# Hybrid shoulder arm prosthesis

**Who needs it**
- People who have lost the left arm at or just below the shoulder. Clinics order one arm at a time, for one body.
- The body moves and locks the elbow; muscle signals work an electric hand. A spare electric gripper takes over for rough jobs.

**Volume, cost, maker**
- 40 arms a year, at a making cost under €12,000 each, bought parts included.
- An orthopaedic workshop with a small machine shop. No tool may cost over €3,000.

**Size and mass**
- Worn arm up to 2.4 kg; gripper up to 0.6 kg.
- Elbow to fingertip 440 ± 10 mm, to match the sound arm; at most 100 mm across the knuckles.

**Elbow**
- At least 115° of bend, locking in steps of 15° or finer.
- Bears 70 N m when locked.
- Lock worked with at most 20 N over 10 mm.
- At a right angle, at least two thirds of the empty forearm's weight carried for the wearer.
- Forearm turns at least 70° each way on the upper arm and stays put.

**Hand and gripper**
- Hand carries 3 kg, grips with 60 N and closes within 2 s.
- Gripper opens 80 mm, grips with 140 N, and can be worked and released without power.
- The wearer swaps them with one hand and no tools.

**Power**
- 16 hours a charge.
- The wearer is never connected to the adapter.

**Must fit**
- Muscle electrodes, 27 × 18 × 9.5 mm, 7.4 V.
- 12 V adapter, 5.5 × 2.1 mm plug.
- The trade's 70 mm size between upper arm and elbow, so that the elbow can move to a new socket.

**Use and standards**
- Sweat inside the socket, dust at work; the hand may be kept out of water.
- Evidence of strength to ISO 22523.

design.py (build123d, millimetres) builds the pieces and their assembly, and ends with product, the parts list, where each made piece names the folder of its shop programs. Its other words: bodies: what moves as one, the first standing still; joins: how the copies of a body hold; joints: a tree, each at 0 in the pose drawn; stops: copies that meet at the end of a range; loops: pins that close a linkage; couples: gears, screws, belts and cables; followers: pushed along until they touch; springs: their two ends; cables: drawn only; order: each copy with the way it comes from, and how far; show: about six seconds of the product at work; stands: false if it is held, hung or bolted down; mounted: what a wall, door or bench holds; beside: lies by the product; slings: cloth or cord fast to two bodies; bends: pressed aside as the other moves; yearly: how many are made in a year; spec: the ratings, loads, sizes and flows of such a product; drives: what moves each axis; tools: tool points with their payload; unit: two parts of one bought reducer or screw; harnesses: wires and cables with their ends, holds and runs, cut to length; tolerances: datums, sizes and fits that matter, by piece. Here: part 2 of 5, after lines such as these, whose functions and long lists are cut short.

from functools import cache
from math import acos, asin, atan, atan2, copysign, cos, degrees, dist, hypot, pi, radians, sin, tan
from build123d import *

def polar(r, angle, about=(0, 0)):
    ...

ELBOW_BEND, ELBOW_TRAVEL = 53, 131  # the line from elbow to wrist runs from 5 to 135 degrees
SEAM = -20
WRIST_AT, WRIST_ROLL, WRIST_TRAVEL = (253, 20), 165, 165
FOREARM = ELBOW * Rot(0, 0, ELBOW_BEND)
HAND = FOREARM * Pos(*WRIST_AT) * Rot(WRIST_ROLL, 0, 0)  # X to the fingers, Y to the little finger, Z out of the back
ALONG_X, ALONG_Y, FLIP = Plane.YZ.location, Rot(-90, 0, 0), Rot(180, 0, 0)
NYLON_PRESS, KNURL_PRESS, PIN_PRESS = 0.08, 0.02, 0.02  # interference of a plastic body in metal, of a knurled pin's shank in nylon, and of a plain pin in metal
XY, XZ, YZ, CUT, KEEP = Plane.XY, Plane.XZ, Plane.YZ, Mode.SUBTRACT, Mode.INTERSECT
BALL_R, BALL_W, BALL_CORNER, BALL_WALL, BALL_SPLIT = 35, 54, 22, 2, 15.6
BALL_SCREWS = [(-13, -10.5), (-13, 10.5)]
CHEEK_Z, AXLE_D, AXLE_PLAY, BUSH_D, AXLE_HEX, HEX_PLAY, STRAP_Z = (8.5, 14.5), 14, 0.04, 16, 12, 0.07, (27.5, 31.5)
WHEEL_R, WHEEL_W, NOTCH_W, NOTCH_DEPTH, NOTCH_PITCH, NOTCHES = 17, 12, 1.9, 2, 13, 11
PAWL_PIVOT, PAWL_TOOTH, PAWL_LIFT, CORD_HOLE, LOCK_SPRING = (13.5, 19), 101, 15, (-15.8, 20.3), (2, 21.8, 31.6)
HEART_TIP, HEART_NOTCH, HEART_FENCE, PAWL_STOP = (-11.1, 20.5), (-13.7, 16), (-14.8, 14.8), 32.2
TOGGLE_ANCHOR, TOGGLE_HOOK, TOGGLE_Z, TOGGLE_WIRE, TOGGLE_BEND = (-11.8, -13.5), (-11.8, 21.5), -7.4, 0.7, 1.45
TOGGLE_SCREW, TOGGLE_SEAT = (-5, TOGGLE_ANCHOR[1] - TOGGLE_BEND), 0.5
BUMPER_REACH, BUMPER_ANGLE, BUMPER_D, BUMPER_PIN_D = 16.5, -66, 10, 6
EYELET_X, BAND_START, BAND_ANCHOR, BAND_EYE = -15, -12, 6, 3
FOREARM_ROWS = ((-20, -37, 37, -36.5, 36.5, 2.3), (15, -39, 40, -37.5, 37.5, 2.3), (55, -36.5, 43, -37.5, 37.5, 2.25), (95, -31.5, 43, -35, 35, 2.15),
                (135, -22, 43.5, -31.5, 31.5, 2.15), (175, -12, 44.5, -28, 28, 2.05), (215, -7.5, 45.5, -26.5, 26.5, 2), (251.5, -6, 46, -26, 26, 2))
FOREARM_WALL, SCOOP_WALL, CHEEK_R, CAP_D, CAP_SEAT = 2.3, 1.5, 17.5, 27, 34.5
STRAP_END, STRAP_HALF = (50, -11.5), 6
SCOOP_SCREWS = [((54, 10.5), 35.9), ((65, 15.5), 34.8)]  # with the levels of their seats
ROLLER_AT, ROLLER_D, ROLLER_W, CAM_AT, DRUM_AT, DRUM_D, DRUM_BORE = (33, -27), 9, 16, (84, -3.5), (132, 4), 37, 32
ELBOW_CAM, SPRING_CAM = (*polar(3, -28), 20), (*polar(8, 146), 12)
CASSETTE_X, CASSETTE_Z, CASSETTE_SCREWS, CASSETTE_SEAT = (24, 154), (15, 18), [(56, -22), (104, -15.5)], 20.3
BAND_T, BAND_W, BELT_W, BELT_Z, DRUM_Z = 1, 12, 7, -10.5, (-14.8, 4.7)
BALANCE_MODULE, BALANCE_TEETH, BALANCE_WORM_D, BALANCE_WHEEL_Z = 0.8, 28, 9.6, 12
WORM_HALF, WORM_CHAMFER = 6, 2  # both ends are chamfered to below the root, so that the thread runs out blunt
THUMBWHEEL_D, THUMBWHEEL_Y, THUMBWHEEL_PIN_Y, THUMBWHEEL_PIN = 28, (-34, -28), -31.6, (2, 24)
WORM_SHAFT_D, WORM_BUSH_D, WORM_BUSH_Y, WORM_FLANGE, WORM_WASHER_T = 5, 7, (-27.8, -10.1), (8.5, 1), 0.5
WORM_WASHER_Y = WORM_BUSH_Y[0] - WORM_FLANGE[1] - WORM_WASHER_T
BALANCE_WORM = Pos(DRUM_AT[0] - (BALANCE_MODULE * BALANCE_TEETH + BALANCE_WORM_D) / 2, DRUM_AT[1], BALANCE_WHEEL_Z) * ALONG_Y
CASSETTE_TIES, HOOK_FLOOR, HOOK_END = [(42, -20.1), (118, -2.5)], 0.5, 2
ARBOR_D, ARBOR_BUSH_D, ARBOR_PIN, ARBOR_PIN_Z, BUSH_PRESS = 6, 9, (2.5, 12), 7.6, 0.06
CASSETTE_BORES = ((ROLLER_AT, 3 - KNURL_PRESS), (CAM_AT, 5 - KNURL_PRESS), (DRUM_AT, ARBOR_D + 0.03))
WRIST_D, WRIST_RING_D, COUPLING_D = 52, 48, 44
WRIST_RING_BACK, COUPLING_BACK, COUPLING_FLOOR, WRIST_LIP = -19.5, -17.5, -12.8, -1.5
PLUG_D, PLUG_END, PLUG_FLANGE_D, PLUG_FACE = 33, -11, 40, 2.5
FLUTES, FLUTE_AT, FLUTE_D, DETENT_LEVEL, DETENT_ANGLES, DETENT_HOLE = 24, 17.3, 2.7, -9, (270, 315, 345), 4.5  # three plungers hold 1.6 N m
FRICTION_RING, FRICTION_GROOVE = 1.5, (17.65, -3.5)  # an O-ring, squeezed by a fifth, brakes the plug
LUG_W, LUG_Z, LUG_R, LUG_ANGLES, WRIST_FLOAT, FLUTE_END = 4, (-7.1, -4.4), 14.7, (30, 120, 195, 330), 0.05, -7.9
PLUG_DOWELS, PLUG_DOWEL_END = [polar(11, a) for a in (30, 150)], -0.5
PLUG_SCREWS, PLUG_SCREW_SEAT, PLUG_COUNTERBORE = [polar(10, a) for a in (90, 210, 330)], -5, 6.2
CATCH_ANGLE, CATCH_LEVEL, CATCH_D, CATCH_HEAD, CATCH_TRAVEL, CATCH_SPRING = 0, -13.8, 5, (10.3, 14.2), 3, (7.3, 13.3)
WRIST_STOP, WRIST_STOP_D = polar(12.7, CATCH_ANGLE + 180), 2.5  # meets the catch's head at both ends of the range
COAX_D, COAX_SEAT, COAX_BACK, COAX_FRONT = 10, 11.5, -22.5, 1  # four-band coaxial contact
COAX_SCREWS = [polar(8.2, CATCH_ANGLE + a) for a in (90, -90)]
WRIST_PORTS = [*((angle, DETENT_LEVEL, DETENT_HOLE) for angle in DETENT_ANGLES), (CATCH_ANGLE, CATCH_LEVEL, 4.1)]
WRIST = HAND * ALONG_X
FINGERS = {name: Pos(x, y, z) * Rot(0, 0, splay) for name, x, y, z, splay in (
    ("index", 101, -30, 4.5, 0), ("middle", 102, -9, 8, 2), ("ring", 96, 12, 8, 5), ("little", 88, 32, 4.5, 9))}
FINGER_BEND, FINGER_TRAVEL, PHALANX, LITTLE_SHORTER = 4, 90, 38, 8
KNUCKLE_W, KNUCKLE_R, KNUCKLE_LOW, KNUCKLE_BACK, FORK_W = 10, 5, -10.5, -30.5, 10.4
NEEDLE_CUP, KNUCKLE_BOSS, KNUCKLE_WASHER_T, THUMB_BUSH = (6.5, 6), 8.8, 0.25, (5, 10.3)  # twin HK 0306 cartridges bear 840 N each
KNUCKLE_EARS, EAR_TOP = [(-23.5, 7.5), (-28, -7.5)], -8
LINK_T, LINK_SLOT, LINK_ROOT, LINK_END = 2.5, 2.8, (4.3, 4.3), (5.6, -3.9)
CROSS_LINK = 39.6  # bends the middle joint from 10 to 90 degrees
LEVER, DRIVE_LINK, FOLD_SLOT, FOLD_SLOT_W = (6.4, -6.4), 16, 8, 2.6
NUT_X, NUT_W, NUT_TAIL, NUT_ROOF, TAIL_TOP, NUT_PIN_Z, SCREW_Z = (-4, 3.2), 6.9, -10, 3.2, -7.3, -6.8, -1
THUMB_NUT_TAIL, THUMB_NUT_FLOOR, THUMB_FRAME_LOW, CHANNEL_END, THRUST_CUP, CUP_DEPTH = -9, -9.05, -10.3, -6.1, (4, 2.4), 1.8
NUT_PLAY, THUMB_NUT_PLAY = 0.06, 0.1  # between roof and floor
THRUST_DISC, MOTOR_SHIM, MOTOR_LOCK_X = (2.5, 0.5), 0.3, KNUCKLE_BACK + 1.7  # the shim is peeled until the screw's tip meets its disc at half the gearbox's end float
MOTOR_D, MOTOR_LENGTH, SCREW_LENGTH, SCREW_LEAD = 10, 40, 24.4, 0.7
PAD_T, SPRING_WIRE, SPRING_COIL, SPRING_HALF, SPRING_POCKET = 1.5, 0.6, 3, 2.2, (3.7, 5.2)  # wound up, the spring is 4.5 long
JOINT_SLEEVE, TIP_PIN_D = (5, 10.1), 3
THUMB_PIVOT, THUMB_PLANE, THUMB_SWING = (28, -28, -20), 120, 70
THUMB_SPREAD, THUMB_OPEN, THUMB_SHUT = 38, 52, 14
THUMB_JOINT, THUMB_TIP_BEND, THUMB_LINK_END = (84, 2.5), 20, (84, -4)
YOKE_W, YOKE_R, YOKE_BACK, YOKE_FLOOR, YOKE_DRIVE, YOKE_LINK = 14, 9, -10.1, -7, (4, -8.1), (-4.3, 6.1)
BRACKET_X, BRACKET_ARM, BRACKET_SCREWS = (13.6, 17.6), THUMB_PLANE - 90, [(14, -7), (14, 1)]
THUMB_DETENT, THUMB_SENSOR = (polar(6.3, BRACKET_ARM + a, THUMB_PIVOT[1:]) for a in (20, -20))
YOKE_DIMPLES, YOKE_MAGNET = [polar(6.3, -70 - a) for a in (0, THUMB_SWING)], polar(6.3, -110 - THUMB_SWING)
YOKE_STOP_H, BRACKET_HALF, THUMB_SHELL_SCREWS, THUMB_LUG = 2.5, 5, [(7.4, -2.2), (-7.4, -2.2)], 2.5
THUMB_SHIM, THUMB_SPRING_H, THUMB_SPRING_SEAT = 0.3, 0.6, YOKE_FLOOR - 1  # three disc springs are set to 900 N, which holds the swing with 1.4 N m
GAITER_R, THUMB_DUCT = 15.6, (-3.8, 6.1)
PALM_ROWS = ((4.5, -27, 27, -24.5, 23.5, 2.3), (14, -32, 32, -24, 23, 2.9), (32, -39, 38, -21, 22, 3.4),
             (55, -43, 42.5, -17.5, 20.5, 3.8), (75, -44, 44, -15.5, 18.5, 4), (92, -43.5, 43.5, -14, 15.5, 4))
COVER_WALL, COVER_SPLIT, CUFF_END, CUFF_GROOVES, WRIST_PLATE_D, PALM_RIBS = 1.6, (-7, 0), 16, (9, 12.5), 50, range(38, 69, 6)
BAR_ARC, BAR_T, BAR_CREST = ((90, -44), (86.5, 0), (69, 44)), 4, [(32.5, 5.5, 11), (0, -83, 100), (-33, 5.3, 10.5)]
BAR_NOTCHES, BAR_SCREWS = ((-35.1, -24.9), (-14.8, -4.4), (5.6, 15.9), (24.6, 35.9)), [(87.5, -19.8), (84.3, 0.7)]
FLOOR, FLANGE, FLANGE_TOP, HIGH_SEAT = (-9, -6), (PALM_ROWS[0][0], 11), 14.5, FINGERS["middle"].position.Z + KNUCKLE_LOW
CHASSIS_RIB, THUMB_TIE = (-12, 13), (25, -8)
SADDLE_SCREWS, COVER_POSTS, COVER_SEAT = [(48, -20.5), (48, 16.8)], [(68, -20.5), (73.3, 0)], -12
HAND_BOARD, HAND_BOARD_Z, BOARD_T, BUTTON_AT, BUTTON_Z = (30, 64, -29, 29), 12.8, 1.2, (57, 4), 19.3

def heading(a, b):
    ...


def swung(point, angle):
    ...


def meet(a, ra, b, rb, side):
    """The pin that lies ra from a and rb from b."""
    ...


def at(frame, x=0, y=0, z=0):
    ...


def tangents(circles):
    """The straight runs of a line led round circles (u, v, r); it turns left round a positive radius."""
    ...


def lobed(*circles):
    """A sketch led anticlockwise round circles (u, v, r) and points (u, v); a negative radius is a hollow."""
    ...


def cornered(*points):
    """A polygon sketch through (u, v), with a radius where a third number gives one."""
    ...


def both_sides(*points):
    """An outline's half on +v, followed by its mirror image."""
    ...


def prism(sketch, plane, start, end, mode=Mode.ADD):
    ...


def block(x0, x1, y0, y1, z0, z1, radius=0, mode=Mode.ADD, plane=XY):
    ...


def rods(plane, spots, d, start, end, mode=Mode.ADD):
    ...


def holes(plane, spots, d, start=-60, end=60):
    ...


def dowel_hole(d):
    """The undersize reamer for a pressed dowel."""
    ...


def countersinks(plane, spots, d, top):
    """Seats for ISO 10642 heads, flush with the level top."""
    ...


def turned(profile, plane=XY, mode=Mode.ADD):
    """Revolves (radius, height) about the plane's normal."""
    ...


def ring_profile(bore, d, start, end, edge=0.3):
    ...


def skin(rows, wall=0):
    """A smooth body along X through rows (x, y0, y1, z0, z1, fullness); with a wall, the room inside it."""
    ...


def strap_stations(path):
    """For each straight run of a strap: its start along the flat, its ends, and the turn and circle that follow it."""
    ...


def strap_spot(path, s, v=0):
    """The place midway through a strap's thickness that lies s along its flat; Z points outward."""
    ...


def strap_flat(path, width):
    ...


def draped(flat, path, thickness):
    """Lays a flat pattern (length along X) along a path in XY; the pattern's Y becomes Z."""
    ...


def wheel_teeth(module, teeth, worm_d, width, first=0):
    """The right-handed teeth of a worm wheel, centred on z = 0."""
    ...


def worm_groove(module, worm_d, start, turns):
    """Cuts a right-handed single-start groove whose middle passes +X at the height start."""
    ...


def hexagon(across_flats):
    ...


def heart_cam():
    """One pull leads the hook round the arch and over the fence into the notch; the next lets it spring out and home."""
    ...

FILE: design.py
def make_lock_pawl():
    half, back, flank = WHEEL_W / 2, 24.3, NOTCH_W / 2 - 0.04
    tooth = [(*swung(p[:2], PAWL_TOOTH), p[2]) for p in both_sides((WHEEL_R + 1.1, flank, 1.27), (WHEEL_R - NOTCH_DEPTH + 0.02, flank, 0.75))]
    with BuildPart() as pawl:
        prism(cornered((PAWL_PIVOT[0], 15), (PAWL_PIVOT[0], back), (-19, back, 1.5), (-19, 12.3, 1.5), (-12.5, 12.3, 1), (-8.5, 17, 1.6), *tooth, (3, 18.2, 9), (10, 15, 2)), XY, -half, half)
        rods(XY, [PAWL_PIVOT], 2 * (back - PAWL_PIVOT[1]), 0.15 - CHEEK_Z[0], CHEEK_Z[0] - 0.15)
        block(-20, -7, 10, 25, -half, 1.2 - half, mode=CUT)
        prism(heart_cam(), XY, -half, 1.2 - half)
        holes(XY, [PAWL_PIVOT], 6.03)
        holes(XY, [CORD_HOLE], 4, -2.2)  # for the cord's knot
        holes(XZ, [(CORD_HOLE[0], 0)], 2, -30, -CORD_HOLE[1])
        holes(XZ, [(LOCK_SPRING[0], 0)], 5.4, -30, -LOCK_SPRING[1])
    return pawl.part


TOGGLE_ROOT_Z = TOGGLE_WIRE / 2 - CHEEK_Z[0] - TOGGLE_SEAT
TOGGLE_TAIL = [(x, TOGGLE_SCREW[1] - TOGGLE_BEND, TOGGLE_ROOT_Z) for x in (TOGGLE_ANCHOR[0] - 1, TOGGLE_SCREW[0])]
TOGGLE_PATH = [(TOGGLE_SCREW[0], TOGGLE_ANCHOR[1], TOGGLE_ROOT_Z), (*TOGGLE_ANCHOR, TOGGLE_ROOT_Z), (*TOGGLE_HOOK, TOGGLE_Z), (*TOGGLE_HOOK, -4.9)]


def make_toggle_wire():  # its hook runs round the heart cam and holds the pawl 10 degrees out after every second pull
    with BuildPart() as wire:
        with BuildLine():
            Line(TOGGLE_TAIL)
            TangentArc(TOGGLE_TAIL[1], TOGGLE_PATH[0], tangent=(1, 0, 0))
            FilletPolyline(TOGGLE_PATH, radius=TOGGLE_BEND)
        with BuildSketch(Plane(TOGGLE_TAIL[0], z_dir=(1, 0, 0))):
            Circle(TOGGLE_WIRE / 2)
        sweep()
    return wire.part


def make_lock_spring():  # drawn as the room that its coils take
    return make_tube(3.6, 5, LOCK_SPRING[2] - LOCK_SPRING[1])


def make_elbow_bumper():
    return make_tube(BUMPER_PIN_D - 0.2, BUMPER_D, WHEEL_W)


def ball_shell(side, low, high):
    """The hollow elbow ball between two levels, with the posts that are screwed to the cheek on one side."""
    for inset, mode in ((0, Mode.ADD), (BALL_WALL, CUT)):
        r, half, corner = BALL_R - inset, BALL_W / 2 - inset, BALL_CORNER - inset
        section = cornered((0, -half), (-r, -half, corner), (-r, half, corner), (0, half))
        revolve(YZ * section, Axis.Z, 180, mode=mode)
        block(-r, r, -half, half, SEAM + 0.2, 0, corner, mode, YZ)
    block(-40, 40, -40, 40, low, high, mode=KEEP)
    rods(Plane(side), BALL_SCREWS, 8, CHEEK_Z[1], BALL_W / 2 - 0.6)
    countersinks(Plane(side), BALL_SCREWS, 3, BALL_W / 2)
    holes(XY, BALL_SCREWS, 3.3)
    holes(XY, [(0, 0)], AXLE_D + 0.6)


def make_ball_cover():
    with BuildPart() as cover:
        ball_shell(FLIP, -40, BALL_SPLIT - 0.1)
        block(-9.5, 6, 31, 33.6, -4.5, 4.5)
        block(-19, -9.5, PAWL_STOP, 33.6, -4.5, 4.5)
        holes(XZ, [(LOCK_SPRING[0], 0)], 5.6, -LOCK_SPRING[2], -30)
        holes(XZ, [(EYELET_X, 0)], 3.7, -40, -30)
        holes(XZ, [(BAND_START + BAND_ANCHOR, 0)], 4, -40, -30)
    return cover.part


def make_ball_lid():
    with BuildPart() as lid:
        ball_shell(Location(), BALL_SPLIT + 0.1, 40)
        prism(cornered((0, 0), polar(60, -55), (70, 0), (50, 50), polar(60, 105)), XY, BALL_SPLIT, 21.5, CUT)  # way out for the wires
    return lid.part


def make_cord_eyelet():
    with BuildPart() as eyelet:
        turned([(1, -2), (1.6, -2), (1.8, -1.7), (1.8, 0), (2.8, 0), (2.8, 0.6), (2.4, 1), (1.5, 1), (1, 0.5)])
    return eyelet.part


def strap_outline(grow=0):
    x, y = STRAP_END
    return lobed((0, 0, 11 + grow), (x, y, STRAP_HALF + grow), (34, y + STRAP_HALF + 26, grow - 26))


def make_forearm_strap():
    with BuildPart() as plate:
        prism(strap_outline(), XY, 0, STRAP_Z[1] - STRAP_Z[0])
        prism(hexagon(AXLE_HEX), XY, 0, 10, CUT)
    return plate.part


def make_axle_cap():
    r, top = CAP_D / 2 - 0.2, CAP_SEAT + 3.3
    with BuildPart() as cap:
        turned([(2.65, STRAP_Z[1]), (7.5, STRAP_Z[1]), (7.9, STRAP_Z[1] + 0.4), (7.9, CAP_SEAT), (r, CAP_SEAT), (r, top - 1.6), (r - 5, top), (5.6, top), (2.65, top - 2.95)])
    return cap.part


def scoop(start, grow, mode):
    """The room that the upper arm takes in the fully bent forearm."""
    radius = lambda s: 37.6 + 0.075 * s + grow
    turned([(0, start), (radius(start), start), (radius(130), 130), (0, 130)], Plane(Rot(0, 0, 180 - ELBOW_TRAVEL) * ALONG_X), mode)


def forearm_side_view():  # both cheeks alike, and cut low enough for the full bend
    return lobed((0, 0, CHEEK_R), (22, -20, 30), (260, -50), (260, 60), (100, 60), (30, 15, -9))


def make_forearm_shell():
    with BuildPart() as pads:
        for side in (1, -1):
            rods(XY, [(0, 0)], 2 * CHEEK_R - 1, side * STRAP_Z[1], side * 45)
            block(36, 60, -21, -2, *sorted((side * STRAP_Z[0], side * 45)), 4)
        rods(XY, CASSETTE_SCREWS, 9.5, CASSETTE_Z[1] + 0.1, 45)
        rods(YZ, [(WRIST_AT[1], 0)], 60, WRIST_AT[0] + WRIST_RING_BACK - 2.5, WRIST_AT[0] - 3)
        add(skin(FOREARM_ROWS, FOREARM_WALL / 2), mode=KEEP)
    with BuildPart() as shell:
        add(skin(FOREARM_ROWS))
        add(skin(FOREARM_ROWS, FOREARM_WALL), mode=CUT)
        add(pads.part)
        prism(forearm_side_view(), XY, -50, 50, KEEP)
        scoop(19.3, 0, CUT)
        scoop(38, SCOOP_WALL, CUT)
        prism(strap_outline(0.1), XY, -STRAP_Z[1], STRAP_Z[1], CUT)
        prism(cornered((-25, 11.1), (-25, -17.6), (STRAP_END[0], -17.6), (0, 0), (0, 11.1)), XY, -STRAP_Z[1], STRAP_Z[1], CUT)
        holes(XY, [(0, 0)], 16)
        for side in (1, -1):
            holes(XY, [(0, 0)], CAP_D, side * CAP_SEAT, side * 50)
        block(CASSETTE_X[0] - 0.2, CASSETTE_X[1] + 0.2, -50, 0, -CASSETTE_Z[1] - 0.1, CASSETTE_Z[1] + 0.1, mode=CUT)
        holes(XY, CASSETTE_SCREWS, 3.2, 0)
        holes(XY, CASSETTE_SCREWS, 6, CASSETTE_SEAT)
        holes(Plane(BALANCE_WORM), [(0, 0)], THUMBWHEEL_D + 1, -50, THUMBWHEEL_Y[1] + 0.4)
        for d, back in ((WRIST_RING_D + 0.3, 0.3), (COUPLING_D, 5)):
            holes(YZ, [(WRIST_AT[1], 0)], d, WRIST_AT[0] + WRIST_RING_BACK - back, WRIST_AT[0])
        for angle, level, d in WRIST_PORTS:
            holes(Plane(FOREARM.inverse() * WRIST * radial(angle, 0, level)), [(0, 0)], d + 0.2, 0)
        for spot, seat in SCOOP_SCREWS:
            holes(XY, [spot], 2.4, 0)
            holes(XY, [spot], 4.6, seat)
    return shell.part


def make_scoop_cover():
    with BuildPart() as cover:
        rods(XY, [spot for spot, _ in SCOOP_SCREWS], 6, 12, 40)
        add(skin(FOREARM_ROWS, FOREARM_WALL + 0.05), mode=KEEP)
        scoop(38.2, SCOOP_WALL - 0.05, Mode.ADD)
        scoop(30, 0, CUT)
        add(skin(FOREARM_ROWS), mode=KEEP)
        prism(forearm_side_view(), XY, -50, 50, KEEP)
        for spot, seat in SCOOP_SCREWS:
            holes(XY, [spot], 1.7, seat - 7)
    return cover.part


# ================================================================ forearm balancer
def on_cam(cam):
    return (CAM_AT[0] + cam[0], CAM_AT[1] + cam[1], -cam[2] - BAND_T / 2)


def run_out(circle, angle, length):
    """The end of a band that leaves a circle where that angle points."""
    return (*polar(length, angle + copysign(90, circle[2]), polar(abs(circle[2]), angle, circle)), 0)


DRUM_CIRCLE = (*DRUM_AT, DRUM_D / 2 + BAND_T / 2)
BAND_PATH = [(*swung((BAND_START, BALL_R + BAND_T / 2), -ELBOW_BEND), 0), (0, 0, -BALL_R - BAND_T / 2), (*ROLLER_AT, (ROLLER_D + BAND_T) / 2),
             on_cam(ELBOW_CAM), run_out(on_cam(ELBOW_CAM), -38, 1)]
BELT_PATH = [run_out(on_cam(SPRING_CAM), 288, -1), on_cam(SPRING_CAM), DRUM_CIRCLE, run_out(DRUM_CIRCLE, 55, 1)]


def band_anchors(path):
    return [strap_spot(path, s) * Pos(0, 0, BAND_T / 2) for s in (BAND_ANCHOR, strap_stations(path)[1] - BAND_ANCHOR)]


BAND_ENDS, BELT_ENDS = band_anchors(BAND_PATH), [Pos(0, 0, BELT_Z) * end for end in band_anchors(BELT_PATH)]


def make_elbow_band():
    with BuildPart() as band:
        draped(strap_flat(BAND_PATH, BAND_W), BAND_PATH, BAND_T)
        for end in BAND_ENDS:
            holes(Plane(end), [(0, 0)], BAND_EYE, -2, 1)
    return band.part


def make_spring_belt():
    with BuildPart() as belt:
        draped(strap_flat(BELT_PATH, BELT_W), BELT_PATH, BAND_T)
        for end in band_anchors(BELT_PATH):
            holes(Plane(end), [(0, 0)], BAND_EYE, -2, 1)
    return belt.part


def make_cassette():
    inner, outer = CASSETTE_Z
    with BuildPart() as frame:
        for side in (1, -1):
            prism(lobed((30, -45), (146, -45), (*DRUM_AT, 7.5), (108, 10, -16), (*CAM_AT, 6.5), (*ROLLER_AT, 4.2)), XY, *sorted((side * inner, side * outer)))
            rods(XY, [ROLLER_AT], 7, side * (ROLLER_W / 2 + 0.2), side * inner)
        rods(XY, CASSETTE_SCREWS, 6.5, inner - 4.5, inner)
        prism(lobed((-5.5, -4), (5.5, -4), (0, 0, 5.5)), Plane(BALANCE_WORM), -45, WORM_BUSH_Y[1] - 0.3)
        rods(Plane(BALANCE_WORM), [(0, 0)], THUMBWHEEL_D + 4, -45, THUMBWHEEL_Y[1] + 2)
        add(skin(FOREARM_ROWS, FOREARM_WALL / 2), mode=KEEP)
    with BuildPart() as cassette:
        add(skin(FOREARM_ROWS))
        add(skin(FOREARM_ROWS, FOREARM_WALL), mode=CUT)
        add(frame.part)
        rods(Plane(BALANCE_WORM), [(0, 0)], 10, WORM_BUSH_Y[0], -20)
        block(*CASSETTE_X, -50, 15, -outer, outer, mode=KEEP)
        holes(Plane(BALANCE_WORM), [(0, 0)], THUMBWHEEL_D + 1, -50, WORM_BUSH_Y[0])
        holes(Plane(BALANCE_WORM), [(0, 0)], WORM_BUSH_D, *WORM_BUSH_Y)
        holes(Plane(BALANCE_WORM), [(0, 0)], 12.4, WORM_BUSH_Y[1] - 0.3, 20)
        for spot, d in CASSETTE_BORES:
            holes(XY, [spot], d)
        holes(XY, [DRUM_AT], ARBOR_BUSH_D, -outer, 0)
        holes(XY, CASSETTE_SCREWS, 2.2, inner - 4.5)
        holes(XY, [(x, y - 3.5) for x, y in CASSETTE_TIES], 3, inner)
    return cassette.part


def make_band_roller():
    with BuildPart() as roller:
        turned(ring_profile(0, ROLLER_D, -ROLLER_W / 2, ROLLER_W / 2))
        holes(XY, [(0, 0)], 3.1)
    return roller.part


def make_twin_cam():  # two eccentrics that make the lift follow the sine of the bend: 2.1 N m at a right angle, 1.6 at 128 degrees
    with BuildPart() as cam:
        rods(XY, [ELBOW_CAM[:2]], 2 * ELBOW_CAM[2], -6.8, 6.8)
        rods(XY, [SPRING_CAM[:2]], 2 * SPRING_CAM[2], -14.2, -6.8)
        rods(XY, [(0, 0)], 7.8, 0.2 - CASSETTE_Z[0], 0)
        rods(XY, [(0, 0)], 10, 0, CASSETTE_Z[0] - 0.2)
        holes(XY, [(0, 0)], 5.2)
        for end in (BAND_ENDS[1], BELT_ENDS[0]):
            holes(Plane(Pos(*CAM_AT).inverse() * end), [(0, 0)], 4, -5.6, 0)
    return cam.part


def make_spring_drum():
    r, (low, high) = DRUM_D / 2, DRUM_Z
    with BuildPart() as drum:
        turned([(ARBOR_BUSH_D / 2, low), (r - 0.3, low), (r, low + 0.3), (r, high - 0.3), (r - 0.3, high), (DRUM_BORE / 2, high), (DRUM_BORE / 2, low + 1.5), (ARBOR_BUSH_D / 2, low + 1.5)])
        block(r - 5, r + 3, -0.85, 0.85, high - 7.5, high, mode=CUT, plane=Plane(Rot(0, 0, 90)))
        holes(Plane(Pos(*DRUM_AT).inverse() * BELT_ENDS[1]), [(0, 0)], 2.5, -5, 0)
    return drum.part


def make_drum_lid():
    with BuildPart() as lid:
        turned([(3.05, 0), (DRUM_BORE / 2 - 0.3, 0), (DRUM_BORE / 2 + 0.04, 0.4), (DRUM_BORE / 2 + 0.04, 1.5), (5, 1.5), (5, 2), (3.05, 2)])
    return lid.part


def make_spiral_spring():  # runs clockwise outward, so that the belt winds it tight
    strip, first, step, halves, width = 0.6, 3.7, 0.65, 18, 16
    with BuildPart() as spring:
        with BuildSketch():
            with BuildLine():
                for side in (-strip / 2, strip / 2):
                    for k in range(halves):
                        CenterArc(((k % 2 - 0.5) * step, 0), first + (k + 0.5) * step + side, 180 * (1 - k % 2), 180)
                for r in (first, first + halves * step):
                    Line((r - strip / 2, 0), (r + strip / 2, 0))
            make_face()
        extrude(amount=width)
        block(HOOK_FLOOR + 0.1, first + strip / 2, -0.8, 0, 0, width - 1.2)
        block(first + halves * step - strip / 2, DRUM_D / 2 - 0.2, 0, 0.8, width - 5.5, width)
    return spring.part


def make_spring_arbor():  # the groove for the spring's hook ends short of the lid's journal
    with BuildPart() as arbor:
        turned(ring_profile(0, ARBOR_D - 0.03, -CASSETTE_Z[1], CASSETTE_Z[1]))
        prism(lobed((0, -20, 0.85), (0, HOOK_END, 0.85)), YZ, HOOK_FLOOR, 4, CUT)
        holes(YZ, [(0, ARBOR_PIN_Z)], dowel_hole(ARBOR_PIN[0]))
    return arbor.part


def make_arbor_bush():  # pressed into the cassette, it covers the arbor's groove and is the drum's unbroken journal
    (inner, outer), bore, seat, journal, end = CASSETTE_Z, ARBOR_D / 2, (ARBOR_BUSH_D + BUSH_PRESS) / 2, ARBOR_BUSH_D / 2 - 0.04, DRUM_Z[0] + 1.5
    with BuildPart() as bush:
        turned([(bore, -outer), (seat, -outer), (seat, -inner - 0.4), (journal, -inner), (journal, end - 0.15), (journal - 0.15, end), (bore, end)])
    return bush.part


def make_balance_worm_wheel():
    with BuildPart() as wheel:
        add(wheel_teeth(BALANCE_MODULE, BALANCE_TEETH, BALANCE_WORM_D, 5))
        rods(XY, [(0, 0)], ARBOR_PIN[1], -6.7, -2.5)
        holes(XY, [(0, 0)], ARBOR_D)
        holes(YZ, [(0, ARBOR_PIN_Z - BALANCE_WHEEL_Z)], ARBOR_PIN[0] + 0.03)
    return wheel.part


def balance_worm_turning():
    r, shaft, crest = BALANCE_WORM_D / 2 + BALANCE_MODULE, WORM_SHAFT_D / 2 - 0.02, WORM_HALF - WORM_CHAMFER
    neck = r - WORM_CHAMFER
    return [(0, THUMBWHEEL_Y[0]), (shaft - 0.3, THUMBWHEEL_Y[0]), (shaft, THUMBWHEEL_Y[0] + 0.3), (shaft, -10), (neck, -10),
            (neck, -WORM_HALF), (r, -crest), (r, crest), (neck, WORM_HALF), (0, WORM_HALF)]


def make_balance_worm():
    lead = pi * BALANCE_MODULE
    with BuildPart() as worm:
        turned(balance_worm_turning())
        worm_groove(BALANCE_MODULE, BALANCE_WORM_D, -3 * lead, 6)
        holes(YZ, [(0, THUMBWHEEL_PIN_Y)], THUMBWHEEL_PIN[0])
    return worm.part


def make_worm_bush():  # the worm's pull of 98 N bears on its small flange through a greased steel washer: 13 N at the thumbwheel's rim wind the spring
    bore, r, flange, (seat, end) = WORM_SHAFT_D / 2, (WORM_BUSH_D + BUSH_PRESS) / 2, WORM_FLANGE[0] / 2, WORM_BUSH_Y
    with BuildPart() as bush:
        turned([(bore, seat - WORM_FLANGE[1]), (flange, seat - WORM_FLANGE[1]), (flange, seat), (r, seat), (r, end - 0.5), (r - 0.2, end), (bore, end)])
    return bush.part


def make_thumbwheel():
    with BuildPart() as wheel:
        turned(ring_profile(WORM_SHAFT_D, THUMBWHEEL_D, *THUMBWHEEL_Y, 0.5))
        holes(XY, [polar(THUMBWHEEL_D / 2 + 0.8, 15 + 30 * k) for k in range(12)], 4)
        holes(XY, [(0, 0)], 10.5, WORM_WASHER_Y, 0)
        holes(YZ, [(0, THUMBWHEEL_PIN_Y)], THUMBWHEEL_PIN[0] - KNURL_PRESS)
    return wheel.part


# ================================================================ wrist
def make_wrist_ring():
    r, seat = WRIST_RING_D / 2, COUPLING_D / 2
    with BuildPart() as ring:
        turned([(r - 0.5, WRIST_RING_BACK), (r, WRIST_RING_BACK + 0.5), (r, -15), (r - 0.6, -15), (r - 0.6, -12), (r, -12), (r, WRIST_LIP),
                (WRIST_D / 2, WRIST_LIP), (WRIST_D / 2, -0.4), (WRIST_D / 2 - 0.4, 0), (17.4, 0), (16.7, -0.7), (16.7, WRIST_LIP),
                (seat, WRIST_LIP), (seat, WRIST_RING_BACK + 0.5), (seat + 0.5, WRIST_RING_BACK)])
        for angle, level, d in WRIST_PORTS:
            holes(Plane(radial(angle, 0, level)), [(0, 0)], d, 0)
    return ring.part


def radial(angle, r, level):
    """A place on the wrist whose Z points outward."""
    return Rot(0, 0, angle) * Pos(r, 0, level) * ALONG_X


CATCH = WRIST * radial(CATCH_ANGLE, 0, CATCH_LEVEL)


def wrist_coupling_turning():
    r, bore = COUPLING_D / 2 + 0.025, PLUG_D / 2
    return [(COAX_SEAT / 2, COUPLING_BACK), (r - 0.3, COUPLING_BACK), (r, COUPLING_BACK + 0.3), (r, WRIST_LIP - 1), (r - 0.5, WRIST_LIP),
            (FRICTION_GROOVE[0], WRIST_LIP), FRICTION_GROOVE, (bore + 0.3, FRICTION_GROOVE[1]), (bore + 0.3, LUG_Z[1]), (LUG_R, LUG_Z[1]), (LUG_R, LUG_Z[0]),
            (bore, LUG_Z[0]), (bore, COUPLING_FLOOR), (COAX_SEAT / 2, COUPLING_FLOOR)]


def between_lugs():
    with BuildSketch() as room:
        Circle(PLUG_D / 2 + 0.3)
        for angle in LUG_ANGLES:
            with Locations(Rot(0, 0, angle) * Pos(LUG_R + 2, 0)):
                Rectangle(6, LUG_W, mode=CUT)
        fillet(room.vertices().filter_by(lambda v: hypot(v.X, v.Y) > PLUG_D / 2 and abs(v.Y) > 0.1), 0.8)
    return room.sketch


def wrist_coupling_blank():
    with BuildPart() as coupling:
        turned(wrist_coupling_turning())
        prism(between_lugs(), XY, *LUG_Z, CUT)
        holes(Plane(radial(CATCH_ANGLE, 0, CATCH_LEVEL)), [(0, 0)], CATCH_D, CATCH_HEAD[0] - CATCH_TRAVEL)
    return coupling.part


def make_wrist_coupling():
    with BuildPart() as coupling:
        add(wrist_coupling_blank())
        for angle in DETENT_ANGLES:
            holes(Plane(radial(angle, 0, DETENT_LEVEL)), [(0, 0)], 4, 0)
        holes(XY, COAX_SCREWS, 2)
    return coupling.part


def make_wrist_catch():  # pressed in, it lets the plug's stop pin pass over its neck to the bayonet's gates
    r, (inner, outer), end = CATCH_D / 2 - 0.03, CATCH_HEAD, COUPLING_D / 2 - 0.12
    with BuildPart() as catch:
        turned([(0, CATCH_SPRING[1]), (1.7, CATCH_SPRING[1]), (1.7, inner), (r, inner), (r, outer), (1, outer), (1, outer + CATCH_TRAVEL + 0.2), (r, outer + CATCH_TRAVEL + 0.2),
                (r, end), (1.25, end), (1.25, end - 3), (0, end - 3)])
    return catch.part


def make_catch_button():
    seat, top = COUPLING_D / 2 - 0.12, WRIST_D / 2 + CATCH_TRAVEL
    with BuildPart() as button:
        turned([(0, seat - 2.8), (1.23, seat - 2.8), (1.23, seat), (2, seat), (2, top, 0.8), (0, top)])
    return button.part


def make_catch_spring():  # drawn as the room that its coils take
    return make_tube(2.5, 3.2, CATCH_SPRING[1] - CATCH_SPRING[0])


def make_wrist_plug():
    r, groove, flange, back, front = PLUG_D / 2 - 0.04, LUG_R - 0.2, PLUG_FLANGE_D / 2, LUG_Z[0] - WRIST_FLOAT, LUG_Z[1] + 0.35
    with BuildPart() as plug:
        turned([(COAX_D / 2, PLUG_END), (r - 0.6, PLUG_END), (r, PLUG_END + 0.6), (r, back), (groove, back), (groove, front), (r, front),
                (r, WRIST_FLOAT), (flange, WRIST_FLOAT), (flange, PLUG_FACE - 0.3), (flange - 0.3, PLUG_FACE), (COAX_D / 2, PLUG_FACE)])
        holes(XY, [polar(FLUTE_AT, 360 * k / FLUTES) for k in range(FLUTES)], FLUTE_D, PLUG_END, FLUTE_END)
        for angle in LUG_ANGLES:
            block(groove - 0.6, 22, -LUG_W / 2 - 0.3, LUG_W / 2 + 0.3, PLUG_END, front, 1.3, CUT, Plane(Rot(0, 0, angle + 180)))
        holes(XY, PLUG_SCREWS, 3.4)
        holes(XY, PLUG_SCREWS, PLUG_COUNTERBORE, PLUG_END, PLUG_SCREW_SEAT)
        holes(XY, PLUG_DOWELS, 3.03, PLUG_DOWEL_END - 0.6, PLUG_FACE)
        holes(XY, [WRIST_STOP], dowel_hole(WRIST_STOP_D), PLUG_END, COUPLING_FLOOR + 7)
    return plug.part


def make_coaxial_plug():
    face = PLUG_END - 0.3
    with BuildPart() as plug:
        turned([(0, COAX_BACK), (COAX_SEAT / 2 - 0.05, COAX_BACK), (COAX_SEAT / 2 - 0.05, face), (2.4, face), (2.4, -3), (1.8, -2), (0, -2)])
        prism(lobed((*COAX_SCREWS[0], 2.8), (0, 0, 6.6), (*COAX_SCREWS[1], 2.8), (0, 0, 6.6)), XY, COUPLING_FLOOR, face)
        holes(XY, COAX_SCREWS, 2.2)
        countersinks(XY, COAX_SCREWS, 2, face)
    return plug.part


def make_coaxial_socket():
    with BuildPart() as socket:
        turned(ring_profile(0, COAX_D + NYLON_PRESS, PLUG_END, COAX_FRONT))
        holes(XY, [(0, 0)], 5, PLUG_END, -1.5)
    return socket.part


# ================================================================ hand
def leaning(point, angle=0):
    """A place in a finger's side plane."""
    return Pos(point[0], 0, point[1]) * Rot(0, -angle, 0)


def across(point, length):
    """The place of a pin, bearing or link that lies centred across a finger."""
    return leaning(point) * Rot(90, 0, 0) * Pos(0, 0, -length / 2)


def nut_pin(lever):
    return (lever[0] - (DRIVE_LINK ** 2 - (lever[1] - NUT_PIN_Z) ** 2) ** 0.5, NUT_PIN_Z)


DRIVE_PIN, MIDDLE_JOINT = swung(LEVER, -FINGER_BEND), polar(PHALANX, -FINGER_BEND)
NUT_PIN, LINK_PIN = nut_pin(DRIVE_PIN), meet(MIDDLE_JOINT, hypot(*LINK_END), LINK_ROOT, CROSS_LINK, 1)
OUTER_LEAN = heading(MIDDLE_JOINT, LINK_PIN) - heading((0, 0), LINK_END)
FIRST_SEGMENT, OUTER_SEGMENT = leaning((0, 0), -FINGER_BEND), leaning(MIDDLE_JOINT, OUTER_LEAN)
SPRING_TIPS = (swung((-8.5, 3.7), -FINGER_BEND), swung((8, 3.45), OUTER_LEAN))
FINGER_FRAMES = [HAND * place for place in FINGERS.values()]
YOKE = HAND * Pos(THUMB_PIVOT) * Rot(THUMB_PLANE, 0, 0)
THUMB = YOKE * leaning((0, 0), THUMB_SPREAD)
THUMB_DRIVE = THUMB * Rot(0, 0, 180)  # a finger's drive turned round: it rides in the thumb and pulls on the yoke
THUMB_TIP = THUMB * leaning(THUMB_JOINT, -THUMB_TIP_BEND)
THUMB_LINK_ROOT, THUMB_DRIVE_PIN = swung(YOKE_LINK, -THUMB_SPREAD), swung((-YOKE_DRIVE[0], YOKE_DRIVE[1]), THUMB_SPREAD)
THUMB_NUT_PIN = nut_pin(THUMB_DRIVE_PIN)
THUMB_TIP_PIN = swung((0, THUMB_LINK_END[1] - THUMB_JOINT[1]), THUMB_TIP_BEND)
DIGITS = [*((frame, NUT_PIN) for frame in FINGER_FRAMES), (THUMB_DRIVE, THUMB_NUT_PIN)]
MOTOR_SEAT = Pos(KNUCKLE_BACK - MOTOR_SHIM, 0, SCREW_Z) * ALONG_X
FINGER_PAD, THUMB_PAD = leaning((38.5, -7.2), -20) * FLIP, leaning((16, -1.2), 16) * Rot(-24, 0, 0) * Pos(0, 0, -3.7) * FLIP  # the thumb's is canted, to lie flat on the index finger

def drive_housing(nose, low):
    """What knuckle and thumb frame share: link slot, motor thread with its set screw, and the seat of the screw's thrust cup."""
    half = KNUCKLE_W / 2
    prism(lobed((KNUCKLE_BACK, KNUCKLE_R), (KNUCKLE_BACK, low), (-8.8, low), (-6.6, -6.5, -2.2), *nose), XZ, -half, half)
    block(-19.5, 10, -LINK_SLOT / 2, LINK_SLOT / 2, -12, -3.6, 1.3, CUT)
    holes(XY, [(MOTOR_LOCK_X, 0)], 2, SCREW_Z)
    holes(YZ, [(0, SCREW_Z)], 6, KNUCKLE_BACK, -20)
    holes(YZ, [(0, SCREW_Z)], THRUST_CUP[0], -20, CHANNEL_END + THRUST_CUP[1])


def make_knuckle():
    half = NUT_W / 2 + 0.05
    with BuildPart() as knuckle:
        drive_housing([(0, 0, KNUCKLE_R), (*LINK_ROOT, 2.4), (-12, KNUCKLE_R + 10, -10)], KNUCKLE_LOW)
        rods(XZ, [(0, 0)], KNUCKLE_BOSS, KNUCKLE_W / 2, NEEDLE_CUP[1])
        rods(XZ, [(0, 0)], KNUCKLE_BOSS, -KNUCKLE_W / 2, -NEEDLE_CUP[1])
        holes(XZ, [(0, 0)], NEEDLE_CUP[0] - PIN_PRESS)  # R6 seat for two HK 0306 bearings
        block(-27, CHANNEL_END, -half, half, -12, NUT_ROOF, 1.6, CUT)
        block(KNUCKLE_BACK, -20, -half, half, -12, TAIL_TOP + 0.2, mode=CUT)
        block(-2.5, 12, -LINK_SLOT / 2, LINK_SLOT / 2, -12, 12, 1.3, CUT)
        for x, y in KNUCKLE_EARS:
            prism(cornered((x - 2.5, y * 0.6), (x + 2.5, y * 0.6), (x + 2.5, y * 1.32, 2.3), (x - 2.5, y * 1.32, 2.3)), XY, KNUCKLE_LOW, EAR_TOP)
        holes(XY, KNUCKLE_EARS, 2.2)
        holes(XZ, [LINK_ROOT], 2 - PIN_PRESS)
    return knuckle.part


def make_thumb_frame():
    (y, z), back, tail = THUMB_SHELL_SCREWS[0], -24, KNUCKLE_BACK + 1.6
    with BuildPart() as frame:
        prism(lobed((y, z, 2.4), (-y, z, 2.4)), YZ, KNUCKLE_BACK, KNUCKLE_BACK + THUMB_LUG)
        drive_housing([(0, 0, KNUCKLE_R)], THUMB_FRAME_LOW)
        prism(cornered((CHANNEL_END, NUT_ROOF, 1.6), (back, NUT_ROOF, 1.6), (back, -5.7), (tail, -5.7, 1.6), (tail, THUMB_NUT_FLOOR, 1.6), (-19.5, THUMB_NUT_FLOOR),
                       (-19.5, -12), (CHANNEL_END, -12)), XZ, -KNUCKLE_W / 2, NUT_W / 2 + 0.05, CUT)
        holes(YZ, THUMB_SHELL_SCREWS, 2.3)
        holes(XZ, [(0, 0)], THUMB_BUSH[0])
    return frame.part


def make_thumb_bush():  # its length takes the moment of a thumb swung by hand, and its ends the side thrust
    with BuildPart() as bush:
        turned(ring_profile(3.03, THUMB_BUSH[0] + PIN_PRESS, 0, THUMB_BUSH[1], 0.2))
    return bush.part


def sliding_nut(floor, tail, play):
    """The link's pull tilts the nut: its top bears on the housing's roof and its tail on the floor, so the screw is not bent."""
    with BuildPart() as nut:
        block(*NUT_X, -NUT_W / 2, NUT_W / 2, floor + play / 2, NUT_ROOF - play / 2, 1.3)
        block(tail, 0, -NUT_W / 2, NUT_W / 2, floor + play / 2, floor + TAIL_TOP - KNUCKLE_LOW)
        block(-12, 5, -LINK_SLOT / 2, LINK_SLOT / 2, floor, -4.1, mode=CUT)
        holes(YZ, [(0, SCREW_Z)], 4)
        holes(XZ, [(0, NUT_PIN_Z)], 2 - PIN_PRESS)
    return nut.part


def make_lead_nut():
    return sliding_nut(KNUCKLE_LOW, NUT_TAIL, NUT_PLAY)


def make_thumb_nut():
    return sliding_nut(THUMB_NUT_FLOOR, THUMB_NUT_TAIL, THUMB_NUT_PLAY)


def make_thrust_cup():  # guides the lead screw's tip, and holds the hard disc that takes the whole pull of a grip
    (d, length), r, bore = THRUST_CUP, THRUST_CUP[0] / 2 + PIN_PRESS / 2, THRUST_DISC[0] / 2 + 0.025
    with BuildPart() as cup:
        turned([(0, CUP_DEPTH), (bore, CUP_DEPTH), (bore, 0), (r, 0), (r, length - 0.6), (d / 2 - 0.25, length), (0, length)])
    return cup.part


def make_thrust_disc():
    with BuildPart() as disc:
        rods(XY, [(0, 0)], THRUST_DISC[0] - 0.15, 0, THRUST_DISC[1])
    return disc.part


def make_drive_link():  # the slot lets a knocked finger fold
    with BuildPart() as link:
        prism(lobed((0, 0, 2.3), (DRIVE_LINK - FOLD_SLOT, 0, 2.6), (DRIVE_LINK, 0, 2.6), (DRIVE_LINK - FOLD_SLOT, 0, 2.6)), XY, 0, LINK_T)
        prism(lobed((DRIVE_LINK - FOLD_SLOT, 0, FOLD_SLOT_W / 2), (DRIVE_LINK, 0, FOLD_SLOT_W / 2)), XY, 0, LINK_T, CUT)
        holes(XY, [(0, 0)], 2.03)
    return link.part


def make_thumb_drive_link():
    with BuildPart() as link:
        prism(lobed((0, 0, 2.3), (DRIVE_LINK, 0, 2.6)), XY, 0, LINK_T)
        holes(XY, [(0, 0)], 2.03)
        holes(XY, [(DRIVE_LINK, 0)], 2.53)
    return link.part


def make_cross_link():  # bowed round the knuckle's bearings and the middle joint's spring
    with BuildPart() as link:
        prism(lobed((0, 0, 2.3), (5, -2.55, -3), (CROSS_LINK - 5, -1, 3), (CROSS_LINK, 0, 2.6), (CROSS_LINK - 6, 3.4, -3.6), (5, 0.7, 3)), XY, 0, LINK_T)
        holes(XY, [(0, 0)], 2.03)
        holes(XY, [(CROSS_LINK, 0)], TIP_PIN_D + 0.03)
    return link.part


def make_thumb_link():
    with BuildPart() as link:
        prism(cornered((0, 5.7), (72.6, 5.7, 3), (83, -5), (85, -3), (73.8, 8.5, 5.8), (0, 8.5)), XY, 0, LINK_T)
        rods(XY, [THUMB_LINK_ROOT, THUMB_LINK_END], 4, 0, LINK_T)
        holes(XY, [THUMB_LINK_ROOT, THUMB_LINK_END], 2.03)
    return link.part


def arched(rows, radius, ruled=False):
    """A loft along X through sections (x, width, top) with rounded shoulders."""
    return Solid.make_loft([(YZ.offset(x) * cornered((-w / 2, -14), (w / 2, -14), (w / 2, top, radius), (-w / 2, top, radius))).wire() for x, w, top in rows], ruled)


def first_segment_outside():
    with BuildPart() as outside:
        add(arched([(-7, 16, 8.2), (3, 16, 8.2), (13, 15.8, 7.9), (23, 14.2, 6.6), (33, 14.2, 5.7), (43, 14.2, 5)], 4.2))
        prism(lobed((0, 0, 6), (*LEVER, 3), (24, -30, -25), (PHALANX, 0, 4.6), (31, 2.8, 4), (9, 4.5, 5)), XZ, -10, 10, KEEP)
    return outside.part


def first_segment_channel():
    with BuildPart() as channel:
        block(-10, 46, -FORK_W / 2, FORK_W / 2, -14, 12)
        prism(cornered((7, 6.4), (PHALANX - 5.5, 3.7), (PHALANX - 5.5, 12), (7, 12)), XZ, -10, 10, CUT)
        fillet(channel.edges().filter_by(lambda e: 25 < e.length < 26 and 15 < e.center().X < 25), 2.4)
        wide = NEEDLE_CUP[1] + KNUCKLE_WASHER_T + 0.1
        block(-10, KNUCKLE_BOSS / 2 + 0.25, -wide, wide, -14, 12)
        block(0, 14, -1.7, 1.7, 0, 12, 1.6)  # the notch in the roof, over the cross link's bow
    return channel.part


FIRST_SEGMENT_HOLES = (((0, 0), 3 - PIN_PRESS), (LEVER, dowel_hole(2.5)), ((PHALANX, 0), dowel_hole(2.5)))


def make_first_segment():
    with BuildPart() as segment:
        add(first_segment_outside())
        add(first_segment_channel(), mode=CUT)
        for spot, d in FIRST_SEGMENT_HOLES:
            holes(XZ, [spot], d)
    return segment.part


def finger_end(rows, link_end, pin_d, pad):
    """A fingertip on its tongue, slotted for the link, with a flat for the pad."""
    add(skin(tuple((x, -w, w, low, high, n) for x, w, low, high, n in rows)))
    prism(lobed((0, 0, 4.6), (*link_end, pin_d / 2 + 1.7), (9, -3.5), (9, 4.6)), XZ, -KNUCKLE_W / 2, KNUCKLE_W / 2)
    prism(cornered((-6, 3), (-6, -12), (link_end[0] + 3.4, -12), (link_end[0] + 3.4, 3)), XZ, -1.5, 1.5, CUT)
    block(-8.3, 14, -8, 8, 0, 6, mode=CUT, plane=Plane(pad))
    for side in (1, -1):
        holes(XZ, [link_end], pin_d + 2.8, side * KNUCKLE_W / 2, side * KNUCKLE_W)


OUTER_SEGMENT_HOLES = (((0, 0), JOINT_SLEEVE[0] - 0.03), (LINK_END, TIP_PIN_D - KNURL_PRESS))
THUMB_TIP_HOLES = (((0, 0), 2.53), (THUMB_TIP_PIN, 2 - KNURL_PRESS))


def make_outer_segment(shorter=0):
    r, width = SPRING_POCKET
    tip = [(24, 6.2, -5.8, 5.7, 2.4), (29, 6.3, -6.6, 5.2, 2.3), (36, 6.7, -9, 3, 2.3), (43, 6.1, -11, -0.1, 2.2), (48, 4.2, -10.8, -3.2, 2.1), (50, 2, -9.4, -5.8, 2)]
    with BuildPart() as segment:
        finger_end([(5.6, 7.2, -6.8, 6.3, 3), (10, 7.1, -6.8, 6.7, 2.7), *((x - shorter, *rest) for x, *rest in tip)], LINK_END, TIP_PIN_D, Pos(-shorter, 0, 0) * FINGER_PAD)
        prism(lobed((-6, r), (-6, -r), (0, 0, r), (LINK_END[0] + 3.4, 0), (LINK_END[0] + 3.4, r)), XZ, -width / 2, width / 2, CUT)  # room for the spring
        for spot, d in OUTER_SEGMENT_HOLES:
            holes(XZ, [spot], d)
        holes(XZ, [(30 - shorter, 6.2)], 4)
    return segment.part


def make_little_outer_segment():
    return make_outer_segment(LITTLE_SHORTER)


def make_thumb_tip():
    with BuildPart() as tip:
        finger_end([(6, 7, -7.5, 5.4, 2.8), (13, 7.4, -7.8, 5.4, 2.4), (20, 6.4, -6.6, 3.8, 2.2), (25, 4.2, -4.8, 2, 2.1), (27, 2, -3, 0.4, 2)],
                   THUMB_TIP_PIN, 2, THUMB_PAD)
        for spot, d in THUMB_TIP_HOLES:
            holes(XZ, [spot], d)
    return tip.part


def make_finger_pad():
    with BuildPart() as pad:
        prism(lobed((-3.8, 0, 4.2), (4, 0, 3.2)), XY, 0, PAD_T)
    return pad.part


def make_finger_spring():  # its coils are drawn as one ring
    with BuildPart() as spring:
        turned(ring_profile(2 * SPRING_COIL - SPRING_WIRE - 0.1, 2 * SPRING_COIL + SPRING_WIRE + 0.1, -SPRING_HALF, SPRING_HALF, 0.1), XZ)
        for tip, side in zip(SPRING_TIPS, (1, -1)):
            a, b = (Vector(x, (SPRING_HALF - SPRING_WIRE) * side, z) for x, z in tangents([(0, 0, side * SPRING_COIL), (*tip, 0)])[0])
            rods(Plane(a, z_dir=b - a), [(0, 0)], SPRING_WIRE, 0, (b - a).length)
    return spring.part


def make_spring_sleeve():  # the fingertip's bearing, which spreads the pin's load in the nylon, and the spring's arbor
    with BuildPart() as sleeve:
        turned(ring_profile(2.53, JOINT_SLEEVE[0] + 0.03, 0, JOINT_SLEEVE[1]))
    return sleeve.part


def make_finger_motor():
    with BuildPart() as motor:
        turned([(0, -MOTOR_LENGTH), (4.6, -MOTOR_LENGTH), (MOTOR_D / 2, 0.4 - MOTOR_LENGTH), (MOTOR_D / 2, 0), (3, 0), (3, 3.2), (1.52, 3.2), (1.52, -5), (0, -5)])
    return motor.part


def make_lead_screw():
    tip, r = CHANNEL_END + CUP_DEPTH - THRUST_DISC[1] - KNUCKLE_BACK + MOTOR_SHIM, THRUST_DISC[0] / 2
    with BuildPart() as screw:
        turned([(0, -4.95), (1.5, -4.95), (1.5, 3.25), (2, 3.25), (2, SCREW_LENGTH - 0.4), (1.6, SCREW_LENGTH), (r, SCREW_LENGTH), (r, tip - 0.1), (r - 0.1, tip), (0, tip)])
    return screw.part


def make_thumb_shell():
    back = -KNUCKLE_BACK
    with BuildPart() as shell:
        add(skin(((36, -8.6, 8.6, -9.2, 10.4, 2.4), (48, -8.4, 8.4, -8.8, 10.7, 2.6), (66, -7.2, 7.2, -7.7, 10.7, 3), (78, -7, 7, -7.2, 10.6, 3.1), (89, -7, 7, -5, 9.8, 3.1))))
        prism(lobed((30, 12), (30, -12), (74, -12), (80, -3.5, -2), (*THUMB_JOINT, 4.6), (75, 12)), XZ, -12, 12, KEEP)
        turned([(0, back), (11.4, back), (11.4, 31.5), (10.7, 35), (10.7, 40), (0, 40)], YZ)
        holes(YZ, [(0, SCREW_Z)], MOTOR_D + 0.3, back, 80)
        block(back, 80, -1.7, 1.7, SCREW_Z, 9.6, mode=CUT)
        prism(lobed((THUMB_DUCT[0], SCREW_Z - 1.5, 1.15), (*THUMB_DUCT, 1.15)), YZ, back + 4, 80, CUT)
        holes(YZ, [THUMB_DUCT], 2.1, back, back + 4)
        block(THUMB_JOINT[0] - 5.5, 92, -FORK_W / 2, FORK_W / 2, -12, 12, mode=CUT)
        holes(XZ, [THUMB_JOINT], 2.5 - KNURL_PRESS)
        holes(YZ, THUMB_SHELL_SCREWS, 1.7, back, back + 7.5)
    return shell.part


GAITER_WRINKLES = [(10, 14), (13, 13.8), (16, 14.4), (19, 13.2), (22, 13.9), (25, 12.9), (28, 13.5), (31, 12.6), (34, 12.9), (40, 11.8)]


def gaiter_body(inside=False):
    """The ball and wrinkled sleeve of the thumb gaiter, or the room in it."""
    r = GAITER_R - 1.3 * inside
    sleeve = [(14, 12.2), (24, 11.8), (31.5, 11.5), (35, 10.75), (41, 10.75)] if inside else GAITER_WRINKLES
    with BuildPart() as body:
        with BuildSketch():
            with BuildLine():
                ThreePointArc((-r, 0), (0, r), polar(r, 66))
                (Polyline if inside else Spline)(polar(r, 66), *sleeve)
                Polyline(sleeve[-1], (sleeve[-1][0], 0), (-r, 0))
            make_face()
        revolve(axis=Axis.X)
    return body.part


GAITER_MOUTH = ((7, 19), (-8.6, 4.2), (-10, -6), (5, -8), (9, -19), (-20, -19), (-20, 19))


def make_thumb_gaiter():
    with BuildPart() as gaiter:
        add(gaiter_body())
        add(gaiter_body(inside=True), mode=CUT)
        prism(cornered(*GAITER_MOUTH), XZ, -20, 20, CUT)
    return gaiter.part


def make_thumb_yoke():  # the ends of the rib on its back stop flat against the bracket's flanks
    with BuildPart() as yoke:
        rods(YZ, [(0, 0)], 2 * YOKE_R, YOKE_BACK - YOKE_STOP_H, YOKE_BACK)
        holes(YZ, [(0, 0)], 2 * BRACKET_HALF + 1.6)
        for swing in (0, THUMB_SWING / 2, THUMB_SWING):
            block(-BRACKET_HALF, BRACKET_HALF, -20, 0, -20, 0, mode=CUT, plane=Plane(ALONG_X * Rot(0, 0, -swing)))
        prism(lobed((YOKE_FLOOR, YOKE_LINK[1] + 2.3), (YOKE_FLOOR, -5.4), (-3, -7.6, -2.2), (*YOKE_DRIVE, 2.7), (0, 0, 5), (*YOKE_LINK, 2.3)), XZ, -YOKE_W / 2, YOKE_W / 2)
        block(YOKE_FLOOR, 9, -FORK_W / 2, FORK_W / 2, -12, 12, mode=CUT)
        rods(YZ, [(0, 0)], 2 * YOKE_R, YOKE_BACK, YOKE_FLOOR)
        for spots, d, depth in (([(0, 0)], 5.03, 3), (YOKE_DIMPLES, 1.6, 1), ([YOKE_MAGNET], 3.1, 1)):
            holes(YZ, spots, d, YOKE_BACK, YOKE_BACK + depth)
        holes(YZ, [(0, 0)], 10.2, THUMB_SPRING_SEAT, YOKE_FLOOR)
        for spot, d in (((0, 0), 3 - PIN_PRESS), (YOKE_DRIVE, dowel_hole(2.5)), (YOKE_LINK, 2 - PIN_PRESS)):
            holes(XZ, [spot], d)
    return yoke.part


def bracket_arm(grow=0):
    lug = THUMB_PIVOT[1:]
    return lobed((*lug, BRACKET_HALF + grow), (*polar(30, BRACKET_ARM, lug), BRACKET_HALF + grow))


def make_thumb_bracket():
    with BuildPart() as bracket:
        prism(bracket_arm(), YZ, *BRACKET_X)
        block(0, 30, -40, 10, FLOOR[0], 10, mode=CUT)
        block(10, BRACKET_X[1], -10.5, 4, FLOOR[0] - 6, FLOOR[0])
        holes(YZ, [THUMB_PIVOT[1:]], 4)
        holes(YZ, [THUMB_PIVOT[1:]], 5.1, BRACKET_X[1] - 0.6)
        holes(YZ, [THUMB_DETENT], 2.97)
        holes(YZ, [THUMB_SENSOR], 3.1)
        holes(XY, BRACKET_SCREWS, 2.5)
    return bracket.part


def behind_bar(setback):
    """The plan of all that lies nearer the wrist than the knuckle bar's face, less the setback."""
    a, b, c = ((x - setback, y) for x, y in BAR_ARC)
    with BuildSketch() as plan:
        with BuildLine():
            ThreePointArc(a, b, c)
            Polyline(c, (c[0], 50), (0, 50), (0, -50), (a[0], -50), a)
        make_face()
    return plan.sketch


def make_knuckle_bar():
    with BuildPart() as bar:
        prism(lobed((-43.5, FLOOR[1]), (43.5, FLOOR[1]), *BAR_CREST), YZ, 60, 95)
        prism(behind_bar(0), XY, -20, 20, KEEP)
        prism(behind_bar(BAR_T), XY, -20, 20, CUT)
        block(60, 95, -30, 30, FLOOR[1], HIGH_SEAT, mode=CUT)
        for place, (y0, y1) in zip(FINGERS.values(), BAR_NOTCHES):
            block(60, 95, y0, y1, FLOOR[1], place.position.Z + KNUCKLE_R + 0.1, mode=CUT)
        holes(XY, BAR_SCREWS, 2, HIGH_SEAT, HIGH_SEAT + 6.5)
    return bar.part


def make_hand_chassis():
    with BuildPart() as chassis:
        prism(cornered((FLANGE[0], -17), (18, -17), (20, -12, 3), (42, -12, 4), (44, -28), (60, -30, 6), (70, -39.5), (77, -39.5), (95, -37), (95, 38.6), (59, 38.6), (42, 27), (20, 17), (FLANGE[0], 17)), XY, *FLOOR)
        prism(cornered((71, -19.9), (81.5, -19.9, 3), (85, -24), (95, -24), (95, 27.5), (62, 17.5), (58, CHASSIS_RIB[1], 4), (FLANGE[1], CHASSIS_RIB[1], 2.6), (FLANGE[1], 17),
                       (FLANGE[0], 17), (FLANGE[0], -17), (FLANGE[1], -17), (FLANGE[1], CHASSIS_RIB[0], 2.6), (62, CHASSIS_RIB[0], 4), (66, -14.5), (71, -15.5, 2.6)), XY, FLOOR[1], HIGH_SEAT)
        prism(behind_bar(0), XY, -20, 20, KEEP)
        block(*FLANGE, -17, 17, FLOOR[0], FLANGE_TOP)
        holes(XY, BAR_SCREWS, 2.2)
        countersinks(Plane(FLIP), [(x, -y) for x, y in BAR_SCREWS], 2, -FLOOR[0])
        holes(XY, [THUMB_TIE], 3.5)
        holes(YZ, [(0, 0)], 10, 0, FLANGE[1])
        holes(YZ, PLUG_SCREWS, 3, 0, FLANGE[1] + 3)
        holes(YZ, PLUG_DOWELS, dowel_hole(3), 0, FLANGE[1])
        holes(XY, [*ear_screws(), *SADDLE_SCREWS], 2)
        holes(XY, COVER_POSTS, 2.4)
        holes(XY, BRACKET_SCREWS, 2.7)
    return chassis.part


def ear_screws():
    return [at(place, *ear)[:2] for place in FINGERS.values() for ear in KNUCKLE_EARS]


def make_motor_saddle():
    x = SADDLE_SCREWS[0][0]
    with BuildPart() as saddle:
        block(x - 3.5, x + 3.5, -30, 27, FLOOR[1], 3)
        rods(XY, SADDLE_SCREWS, 6, FLOOR[1], HAND_BOARD_Z)
        block(x - 4, x + 4, CHASSIS_RIB[0] - 0.3, CHASSIS_RIB[1] + 0.3, FLOOR[1], HIGH_SEAT + 0.2, mode=CUT)
        for place in FINGERS.values():
            holes(Plane(place * MOTOR_SEAT), [(0, 0)], MOTOR_D + 0.4)
        holes(XY, SADDLE_SCREWS, 2.4)
    return saddle.part


def make_hand_board():
    with BuildPart() as board:
        block(*HAND_BOARD, 0, BOARD_T)
        holes(XY, SADDLE_SCREWS, 2.2)
    return board.part


def make_wrist_plate():
    with BuildPart() as plate:
        rods(XY, [(0, 0)], WRIST_PLATE_D, 0, PALM_ROWS[0][0] - PLUG_FACE)
        holes(XY, [(0, 0)], 11)
        holes(XY, PLUG_SCREWS + PLUG_DOWELS, 3.4)
    return plate.part


def thumb_ball(radius, mode):
    with Locations(Pos(THUMB_PIVOT) * ALONG_X * Rot(0, 0, BRACKET_ARM)):
        Sphere(radius, mode=mode)
